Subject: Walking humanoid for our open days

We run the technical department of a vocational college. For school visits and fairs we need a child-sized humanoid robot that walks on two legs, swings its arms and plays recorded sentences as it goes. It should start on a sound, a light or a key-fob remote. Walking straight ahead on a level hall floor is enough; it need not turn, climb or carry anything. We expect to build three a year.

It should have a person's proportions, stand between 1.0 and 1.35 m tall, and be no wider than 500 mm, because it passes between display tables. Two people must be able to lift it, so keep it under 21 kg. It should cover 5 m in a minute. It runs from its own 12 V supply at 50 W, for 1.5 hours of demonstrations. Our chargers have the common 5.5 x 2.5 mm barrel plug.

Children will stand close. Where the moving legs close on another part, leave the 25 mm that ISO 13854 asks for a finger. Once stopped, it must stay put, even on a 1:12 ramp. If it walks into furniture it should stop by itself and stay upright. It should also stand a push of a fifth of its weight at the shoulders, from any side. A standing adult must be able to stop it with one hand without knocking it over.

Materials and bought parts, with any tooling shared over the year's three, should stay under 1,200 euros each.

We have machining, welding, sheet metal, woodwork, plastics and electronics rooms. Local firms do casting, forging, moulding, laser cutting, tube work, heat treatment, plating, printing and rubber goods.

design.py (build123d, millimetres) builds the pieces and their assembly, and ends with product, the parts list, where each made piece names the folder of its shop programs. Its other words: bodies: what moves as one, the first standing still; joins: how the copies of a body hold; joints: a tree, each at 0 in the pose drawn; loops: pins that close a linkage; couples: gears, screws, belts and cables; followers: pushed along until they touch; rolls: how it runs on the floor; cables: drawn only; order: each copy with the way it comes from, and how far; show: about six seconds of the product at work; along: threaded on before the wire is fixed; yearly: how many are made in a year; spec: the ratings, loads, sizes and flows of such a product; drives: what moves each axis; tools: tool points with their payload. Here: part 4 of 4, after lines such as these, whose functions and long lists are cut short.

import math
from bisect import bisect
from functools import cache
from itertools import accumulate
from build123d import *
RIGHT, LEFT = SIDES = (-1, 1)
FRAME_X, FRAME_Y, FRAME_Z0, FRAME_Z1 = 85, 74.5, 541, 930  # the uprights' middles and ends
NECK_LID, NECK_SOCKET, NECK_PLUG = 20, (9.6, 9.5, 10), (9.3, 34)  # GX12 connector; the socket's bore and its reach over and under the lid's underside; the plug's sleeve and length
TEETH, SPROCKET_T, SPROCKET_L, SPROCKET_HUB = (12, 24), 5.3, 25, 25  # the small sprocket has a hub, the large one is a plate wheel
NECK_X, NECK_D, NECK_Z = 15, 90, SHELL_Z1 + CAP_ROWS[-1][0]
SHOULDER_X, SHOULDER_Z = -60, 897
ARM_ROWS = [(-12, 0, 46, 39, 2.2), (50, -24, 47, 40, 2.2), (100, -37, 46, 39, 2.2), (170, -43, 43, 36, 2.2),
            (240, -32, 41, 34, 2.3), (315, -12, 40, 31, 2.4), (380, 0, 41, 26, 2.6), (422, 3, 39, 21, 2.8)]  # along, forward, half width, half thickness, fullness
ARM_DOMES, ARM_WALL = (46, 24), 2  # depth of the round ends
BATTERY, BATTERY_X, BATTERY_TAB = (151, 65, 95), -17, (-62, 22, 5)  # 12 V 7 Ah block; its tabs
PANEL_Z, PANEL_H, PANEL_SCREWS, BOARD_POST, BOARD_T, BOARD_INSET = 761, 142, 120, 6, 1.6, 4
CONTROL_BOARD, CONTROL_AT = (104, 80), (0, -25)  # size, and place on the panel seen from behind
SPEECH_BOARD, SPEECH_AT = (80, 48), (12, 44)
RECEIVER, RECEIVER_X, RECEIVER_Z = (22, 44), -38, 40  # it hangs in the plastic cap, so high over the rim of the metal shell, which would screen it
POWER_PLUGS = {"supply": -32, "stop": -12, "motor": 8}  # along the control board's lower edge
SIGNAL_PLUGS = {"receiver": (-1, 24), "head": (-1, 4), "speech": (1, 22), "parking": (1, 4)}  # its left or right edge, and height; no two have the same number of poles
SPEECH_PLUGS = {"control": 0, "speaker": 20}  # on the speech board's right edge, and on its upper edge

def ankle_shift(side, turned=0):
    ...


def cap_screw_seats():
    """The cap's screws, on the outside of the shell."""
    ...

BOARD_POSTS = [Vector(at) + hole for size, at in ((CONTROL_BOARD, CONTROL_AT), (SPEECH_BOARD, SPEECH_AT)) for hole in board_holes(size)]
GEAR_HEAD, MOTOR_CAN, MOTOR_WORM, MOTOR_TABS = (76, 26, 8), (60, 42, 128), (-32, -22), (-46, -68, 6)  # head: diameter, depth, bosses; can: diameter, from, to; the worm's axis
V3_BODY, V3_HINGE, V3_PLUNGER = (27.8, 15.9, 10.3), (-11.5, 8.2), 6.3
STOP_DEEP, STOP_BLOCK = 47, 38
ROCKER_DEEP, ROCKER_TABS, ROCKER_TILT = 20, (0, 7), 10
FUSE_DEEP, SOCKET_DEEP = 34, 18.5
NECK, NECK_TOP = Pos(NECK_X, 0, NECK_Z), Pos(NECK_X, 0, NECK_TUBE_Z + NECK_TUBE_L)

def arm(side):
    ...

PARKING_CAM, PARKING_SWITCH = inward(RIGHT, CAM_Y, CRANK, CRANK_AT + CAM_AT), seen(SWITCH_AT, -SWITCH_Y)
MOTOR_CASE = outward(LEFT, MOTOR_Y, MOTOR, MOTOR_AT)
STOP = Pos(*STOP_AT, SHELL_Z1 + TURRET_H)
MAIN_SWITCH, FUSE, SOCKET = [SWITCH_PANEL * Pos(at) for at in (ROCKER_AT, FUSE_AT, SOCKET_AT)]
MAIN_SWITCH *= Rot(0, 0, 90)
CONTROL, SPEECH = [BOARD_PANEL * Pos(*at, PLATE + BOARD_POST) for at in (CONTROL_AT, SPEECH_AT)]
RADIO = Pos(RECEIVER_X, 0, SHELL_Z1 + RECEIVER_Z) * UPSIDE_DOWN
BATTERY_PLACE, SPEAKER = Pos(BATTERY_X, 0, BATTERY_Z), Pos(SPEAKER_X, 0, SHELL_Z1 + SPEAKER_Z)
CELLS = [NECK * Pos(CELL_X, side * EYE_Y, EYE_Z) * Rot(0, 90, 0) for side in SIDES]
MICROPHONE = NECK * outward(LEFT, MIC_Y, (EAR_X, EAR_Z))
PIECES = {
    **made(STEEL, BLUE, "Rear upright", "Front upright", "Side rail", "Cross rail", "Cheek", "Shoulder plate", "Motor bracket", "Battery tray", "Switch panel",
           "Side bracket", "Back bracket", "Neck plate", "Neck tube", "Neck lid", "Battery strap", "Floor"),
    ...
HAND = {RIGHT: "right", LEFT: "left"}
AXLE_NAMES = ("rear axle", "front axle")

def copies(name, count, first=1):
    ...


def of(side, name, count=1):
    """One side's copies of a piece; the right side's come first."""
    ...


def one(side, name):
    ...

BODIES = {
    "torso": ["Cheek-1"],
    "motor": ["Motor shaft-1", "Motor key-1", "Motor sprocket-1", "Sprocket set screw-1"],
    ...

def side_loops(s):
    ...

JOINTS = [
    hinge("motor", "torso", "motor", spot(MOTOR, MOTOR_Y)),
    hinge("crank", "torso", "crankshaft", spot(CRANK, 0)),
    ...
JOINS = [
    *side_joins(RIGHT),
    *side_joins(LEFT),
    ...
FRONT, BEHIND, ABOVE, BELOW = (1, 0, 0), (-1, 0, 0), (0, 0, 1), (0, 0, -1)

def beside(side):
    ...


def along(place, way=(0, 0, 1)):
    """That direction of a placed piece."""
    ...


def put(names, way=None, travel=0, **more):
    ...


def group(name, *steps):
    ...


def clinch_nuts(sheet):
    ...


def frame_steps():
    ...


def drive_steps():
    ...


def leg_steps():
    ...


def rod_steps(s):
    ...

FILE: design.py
def electric_steps():
    boards = group("boards", put("Board panel-1"), put(copies("Board post", len(BOARD_POSTS)), BEHIND, 12), put(copies("Board post nut", len(BOARD_POSTS)), FRONT, 10),
                   put(["Control board-1", "Speech board-1"], BEHIND, 12), put(copies("Board screw", len(BOARD_POSTS)), BEHIND, 15))
    return [boards, put("@boards", BEHIND, 60), put(copies("Panel screw", 4), BEHIND, 40),
            put(["Main switch-1", "Main switch rocker-1"], BEHIND, 30), put(["Fuse holder-1", "Charging socket-1"], BEHIND, 45), put(["Fuse holder nut-1", "Charging socket nut-1"], FRONT, 40),
            group("battery", put("Battery strap-1"), *clinch_nuts("Battery strap-1"), put("Battery foam-1", BELOW, 110), put("Battery-1", BELOW, 110)),
            put("@battery", BEHIND, 220), put(copies("Strap screw", 2), BELOW, 15)]


def arm_steps(s):
    built = group(f"{HAND[s]} arm", put(one(s, "Upper arm")), put(of(s, "Arm insert", 3), beside(-s), 15), put(one(s, "Forearm"), along(arm(s), FRONT), 30),
                  put(one(s, "Arm bolt"), beside(-s), 20), put(one(s, "Arm hub"), beside(-s), 100), put(of(s, "Hub screw", 3), beside(-s), 20))
    return [put(one(s, "Friction washer"), beside(s), 20), built, put(f"@{HAND[s]} arm", beside(s), 100),
            *(put(copy, beside(-s), 25) for copy in (one(s, "Arm washer"), *of(s, "Disc spring", 2), one(s, "Arm nut")))]


def skin_steps():
    """The back shell comes last, when the cap's wires have been plugged into the boards."""
    cap_screws = [put(screw, seat.z_dir, 15) for screw, seat in zip(copies("Cap screw", 4), cap_screw_seats())]
    return [group("neck", put("Neck plate-1"), put("Neck tube-1", ABOVE, 15), put("Neck lid-1", ABOVE, 10), put("Neck socket-1", BELOW, 130), put("Neck socket nut-1", ABOVE, 15),
                  put("Neck grommet-1", BELOW, 15)), put("@neck", ABOVE, 20), put(copies("Neck screw", 4), BELOW, 25),
            put("Front shell-1", FRONT, 260), *(put(of(s, "Side screw", 2), beside(s), 15) for s in SIDES), *arm_steps(RIGHT), *arm_steps(LEFT),
            group("cap", put("Cap-1"), put("Speaker-1", BELOW, 25), put("Receiver-1", BELOW, 60), put(copies("Receiver screw", 2), BELOW, 15), put("Collar-1", ABOVE, 15),
                  put(["Stop button-1", "Stop button head-1"], ABOVE, 30), put("Stop button nut-1", BELOW, 60), put("Stop button contacts-1", BELOW, 60)),
            put("@cap", ABOVE, 130), *cap_screws[:2],
            group("head", put("Head-1"), put(copies("Light cell", 2), FRONT, 40), put("Microphone-1", beside(LEFT), 20)),
            put("Head plug-1", ABOVE, 15), put("@head", ABOVE, 80), put("Head screw-1", BEHIND, 60),  # the plug hangs out of the hub on its wires' loop
            put("Back shell-1", BEHIND, 100), put(copies("Back screw", 4), BEHIND, 15), *cap_screws[2:], *(put(one(s, "Seam screw"), beside(s), 15) for s in SIDES)]


# ================================================================ wiring
POWER, CHARGE, SIGNAL, WIRE_BEND = 2.8, 1.8, 1.3, 3.5  # diameters of 1.5, 0.5 and 0.25 mm2 wire; bend radius in diameters
LANE_X, LOOP_Z, CROSSING_Z = -83, 674, 850  # the harness runs in front of the board panel, turns under it, and crosses above it
POLE, POLE_Z, PIN_PITCH, PLUG_Z = 5.08, BOARD_T + 4.4, 2.5, BOARD_T + 3  # keyed plugs, MSTB for power and JST XH for signals: pitch, and height over the board's underside
PLUG_IN = 5  # how far the wires reach into the sockets
HEAD_LOOP = (-50, 165, 100)  # back, top and bottom of the slack in the head, which lets it be lifted clear of its plug


def lead(d, colour, *corners):
    """A wire on the torso, in straight runs between rounded corners."""
    points = [Vector(corner) for corner in corners]
    ways = [(b - a).normalized() for a, b in zip(points, points[1:])]
    stations = [(points[0], ways[0])]
    for corner, a, b in zip(points[1:], ways, ways[1:]):
        back = WIRE_BEND * d * math.tan(math.radians(a.get_angle(b)) / 2)
        stations += [(corner - a * back, a), (corner + b * back, b)]
    return {"d": d, "finish": f"{colour} plastic", "through": [["torso", list(at), list(way)] for at, way in (*stations, (points[-1], ways[-1]))]}


def on(place, *point):
    return (place * Pos(*point)).position


def moved(point, x=None, y=None, z=None):
    return Vector(*(old if new is None else new for old, new in zip(point, (x, y, z))))


def power_pole(name, way):
    return on(CONTROL, POWER_PLUGS[name] + way * POLE / 2, PLUG_IN - CONTROL_BOARD[1] / 2, POLE_Z)


def from_pole(name, way):
    """Out of a power plug, under the panel's edge and into the lane."""
    pole = power_pole(name, way)
    return [pole, moved(pole, z=LOOP_Z), moved(pole, x=LANE_X, z=LOOP_Z)]


def signal_plug(name, shift=0):
    edge, high = SIGNAL_PLUGS[name]
    return on(CONTROL, edge * (CONTROL_BOARD[0] / 2 - PLUG_IN), high + shift, PLUG_Z)


def power_leads():
    plus, minus = [on(BATTERY_PLACE, BATTERY_TAB[0] - 9, s * BATTERY_TAB[1], BATTERY[2] + BATTERY_TAB[2]) for s in SIDES]
    fuse_in, fuse_out = [on(FUSE, 0, 3 * way, -FUSE_DEEP) for way in SIDES]
    switch_out, switch_in = [on(MAIN_SWITCH, x, 0, -ROCKER_DEEP) for x in ROCKER_TABS]
    near, far = [on(STOP, way * (STOP_BLOCK / 2 - 6), 0, 8 - STOP_DEEP) for way in SIDES]
    sleeve, centre = [on(SOCKET, 0, y, -SOCKET_DEEP) for y in (-4, 0)]
    ahead, turn = LANE_X + 8, 22
    supply, stop_in, stop_out = from_pole("supply", -1), from_pole("stop", -1), from_pole("stop", 1)
    leads = [
        lead(POWER, "red", plus, step := plus - (11, 0, 0), step := step - (0, turn + 4, 0), step := moved(step, x=ahead), step := moved(step, z=CROSSING_Z - 5),
             step := moved(step, y=fuse_in.Y), moved(step, z=fuse_in.Z), fuse_in),
        lead(POWER, "red", fuse_out, moved(fuse_out, x=ahead + 4), moved(switch_in, x=ahead + 4), switch_in),
        lead(POWER, "red", *supply, moved(supply[-1], z=CROSSING_Z - 12), switch_out + (11, 0, 0), switch_out),
        lead(POWER, "black", minus, moved(power_pole("supply", 1), z=minus.Z), power_pole("supply", 1)),
        lead(POWER, "orange", *stop_in, step := moved(stop_in[-1], z=CROSSING_Z + 12), step := moved(step, x=SHOULDER_X), step := moved(step, z=near.Z),
             step := moved(step, x=near.X - turn, y=near.Y - turn), moved(step, y=near.Y), near),
        lead(POWER, "orange", *stop_out, step := moved(stop_out[-1], z=CROSSING_Z + 12), step := moved(step, x=far.X + turn), step := moved(step, z=far.Z), moved(step, y=far.Y), far),
        lead(CHARGE, "red", centre, step := moved(centre, x=fuse_out.X - 2), step := step + (0, 16, 0), step := moved(step, z=fuse_out.Z), moved(step, y=fuse_out.Y + 2.4)),
        lead(CHARGE, "black", sleeve, step := moved(sleeve, x=LANE_X, y=sleeve.Y + 10), moved(step, z=minus.Z), minus + (4, 3.15, 0)),
    ]
    for way, colour in zip(SIDES, ("brown", "blue")):
        tab, run = on(MOTOR_CASE, *MOTOR_TABS[:2], MOTOR_WORM[1] - way * MOTOR_TABS[2]), from_pole("motor", way)
        leads.append(lead(POWER, colour, *run, moved(tab, x=LANE_X, z=tab.Z + 8), tab))
    return leads


def signal_leads():
    long, high, thick = V3_BODY
    common, contact = on(PARKING_SWITCH, -9, -high / 2 - 8, thick / 2), on(PARKING_SWITCH, long / 2 + 8, -1.5, thick / 2)
    leads = []
    for k, colour in enumerate(("red", "black", "white", "green", "blue")):
        shift, lane = (k - 2) * PIN_PITCH, -CONTROL_BOARD[0] / 2 - 6 - 2 * k
        plug, pin = signal_plug("speech", -shift), on(SPEECH, SPEECH_BOARD[0] / 2 - PLUG_IN, SPEECH_PLUGS["control"] + shift, PLUG_Z)
        leads.append(lead(SIGNAL, colour, plug, moved(plug, y=lane), moved(pin, y=lane), pin))
    for k, colour in enumerate(("red", "black", "white", "green")):  # up behind the frame, and over its top rail into the cap
        shift, lane = (k - 1.5) * PIN_PITCH, CONTROL_BOARD[0] / 2 + 6 + 2 * k
        plug, pin = signal_plug("receiver", -shift), on(RADIO, -RECEIVER[0] / 2, -shift, PLUG_Z)
        leads.append(lead(SIGNAL, colour, plug, step := moved(plug, y=lane), step := moved(step, z=CROSSING_Z - 60), step := step + (0, -12, 30), step := moved(step, z=FRAME_Z1 + 8 + 2 * k),
                          moved(pin, x=pin.X - 15, z=step.Z), pin - (15, 0, 0), pin))
    for way, colour in zip(SIDES, ("red", "black")):
        plug, pad = on(SPEECH, SPEECH_PLUGS["speaker"] + way * PIN_PITCH / 2, SPEECH_BOARD[1] / 2 - PLUG_IN, PLUG_Z), on(SPEAKER, way * PIN_PITCH, -17, -9.3)
        leads.append(lead(SIGNAL, colour, plug, step := moved(plug, z=CROSSING_Z - 8), step := step + (0, -18, 8), step := moved(step, z=FRAME_Z1 - 25),
                          moved(step, x=SHOULDER_X + 30), moved(pad, z=step.Z), pad))
    for k, (tab, first) in enumerate(((common, []), (contact, [contact + (8, 0, 0)]))):
        plug, low = signal_plug("parking", (k - 0.5) * PIN_PITCH), common.Z - 6 - 3 * k
        lane = plug.Y - PLUG_IN - 6 - 3 * k
        leads.append(lead(SIGNAL, "yellow", tab, *first, moved([tab, *first][-1], z=low), moved(plug, y=lane, z=low), moved(plug, y=lane), plug))
    for k, sensor_place in enumerate((*CELLS, MICROPHONE)):
        for way, colour in zip(SIDES, ("grey", "violet")):
            plug, level = signal_plug("head", (2 * (1 - k) + way / 2) * PIN_PITCH), CROSSING_Z + way
            mouth = plug + (0, PLUG_IN + 6 + 2 * k, 0)
            lane, riser = mouth + (way - 7, 0, 10), Vector(NECK_X - 0.7 * way, 1.4 * (k - 1), level)
            cup, clamp = moved(riser, z=NECK_TOP.position.Z - NECK_SOCKET[2]), moved(riser, z=NECK_TOP.position.Z + 1 + NECK_PLUG[1])
            leads.append(lead(SIGNAL, colour, plug, mouth, lane, step := moved(lane, z=level), moved(step, x=SHOULDER_X), riser, cup))
            back, top, low = [size + 0.7 * way for size in HEAD_LOOP]
            leads.append(lead(SIGNAL, colour, clamp, step := moved(clamp, z=NECK_Z + top - 1.4 * way), step := moved(step, x=NECK_X + back), step := moved(step, z=NECK_Z + low),
                              step + (25, 20 * (k - 1) or 12, 0), on(sensor_place, way * 0.8, 0, -30), on(sensor_place, way * 0.8, 0, -4)))
    return leads


def walk(turns=2, frames=8, rpm=22.5):
    """The foot that the crank drives backward stands on its roller clutches, and the body goes forward by as much."""
    steps, rolled, step = [], 0, 360 / frames
    for k in range(1, turns * frames + 1):
        rolled += max(ankle_shift(s, (k - 1) * step) - ankle_shift(s, k * step) for s in SIDES)
        steps.append({"move": {"motor": k * step * TEETH[1] / TEETH[0], "roll": round(rolled, 1)}, "seconds": round(60 / rpm / frames, 3), "steady": True})
    return steps


product = {
    "name": "Walking school humanoid",
    "yearly": 3,
    "pieces": PIECES,
    "bodies": BODIES,
    "joins": JOINS,
    "joints": JOINTS,
    "loops": side_loops(RIGHT) + side_loops(LEFT),
    "couples": [{"follows": "crank", "drive": "motor", "between": ["Crank sprocket-1", "Motor sprocket-1"], "belt": "Chain-1"}],
    "followers": [{"joint": "parking lever", "between": ["Parking lever-1", "Parking cam-1"], "toward": -1}],
    "drives": [{"joint": "motor", "by": ["Motor-1", "Motor shaft-1"], "rated": 4, "peak": 10, "speed": 270}],  # when it stands, the worm holds the legs and the drag washers hold the feet
    "tools": [{"on": one(s, "Forearm"), "at": list(on(arm(s), ARM_ROWS[-1][0] + ARM_DOMES[1], 0, ARM_ROWS[-1][1])), "payload_kg": 0} for s in SIDES],
    "rolls": {"along": [1, 0, 0], "wheels": [[f"{HAND[s]} {axle}", *of(s, "Tyre", 4)[2 * k:2 * k + 2]] for s in SIDES for k, axle in enumerate(AXLE_NAMES)]},
    # 12 V: battery 7 Ah -> 5 A slow fuse -> main switch -> control board, in 1.5 mm2 (red, black). The charging socket feeds in behind the fuse, 2 A in 0.5 mm2.
    # Motor, 12 V, 2.5 A walking, 4 A rated and 10 A at its peak: control board -> stop button (orange pair) -> relay -> motor (brown, blue) -> speed transistor.
    #   When the legs are blocked the clutch slips at about 3 A, and the controller drops the relay after 6 s without a parking signal. The fuse passes the
    #   starting peak, and backs the controller up if the motor itself is locked (twice its rating). The stop button opens this branch, drops the relay, whose rest contact shorts the motor,
    #   and holds the controller in reset, so that the walk does not resume when it is released. The worm needs no brake.
    # Bump and tilt cut-out: an accelerometer on the control board resets the controller, and so drops the relay, at a lean of 3.2 degrees forward or 4 back, or at a bump
    #   of 0.1 m/s; the robot would tip at 10. It then stays off until the main switch is turned off and on. It is for level floors: a 1:12 ramp trips it too.
    # 5 V, 0.1 A with peaks of 0.3, from the control board's regulator: microcontroller, tilt cut-out, receiver in the cap (four wires) and speech board (five), whose amplifier drives the speaker (one pair).
    # Inputs of the control board: parking switch (yellow pair) in place of an encoder; two light cells and the microphone (grey and violet pairs, through the neck's connector, to one six-pole plug).
    # The wires end in keyed plugs at the boards and in insulated receptacles at tabs, and all but the cap's three leads are laced to the board panel; these plugs and lacing are not drawn
    "cables": power_leads() + signal_leads(),
    "order": [*frame_steps(), *drive_steps(), *leg_steps(), *rod_steps(RIGHT), *rod_steps(LEFT), *electric_steps(), *skin_steps()],  # the welded groups are welded, reamed and painted before their bushes go in
    "show": walk(),
    "spec": {"size": [None, None, 1200], "grams": 16000, "volts": 12, "watts": 50, "run_hours": 1.5},
}
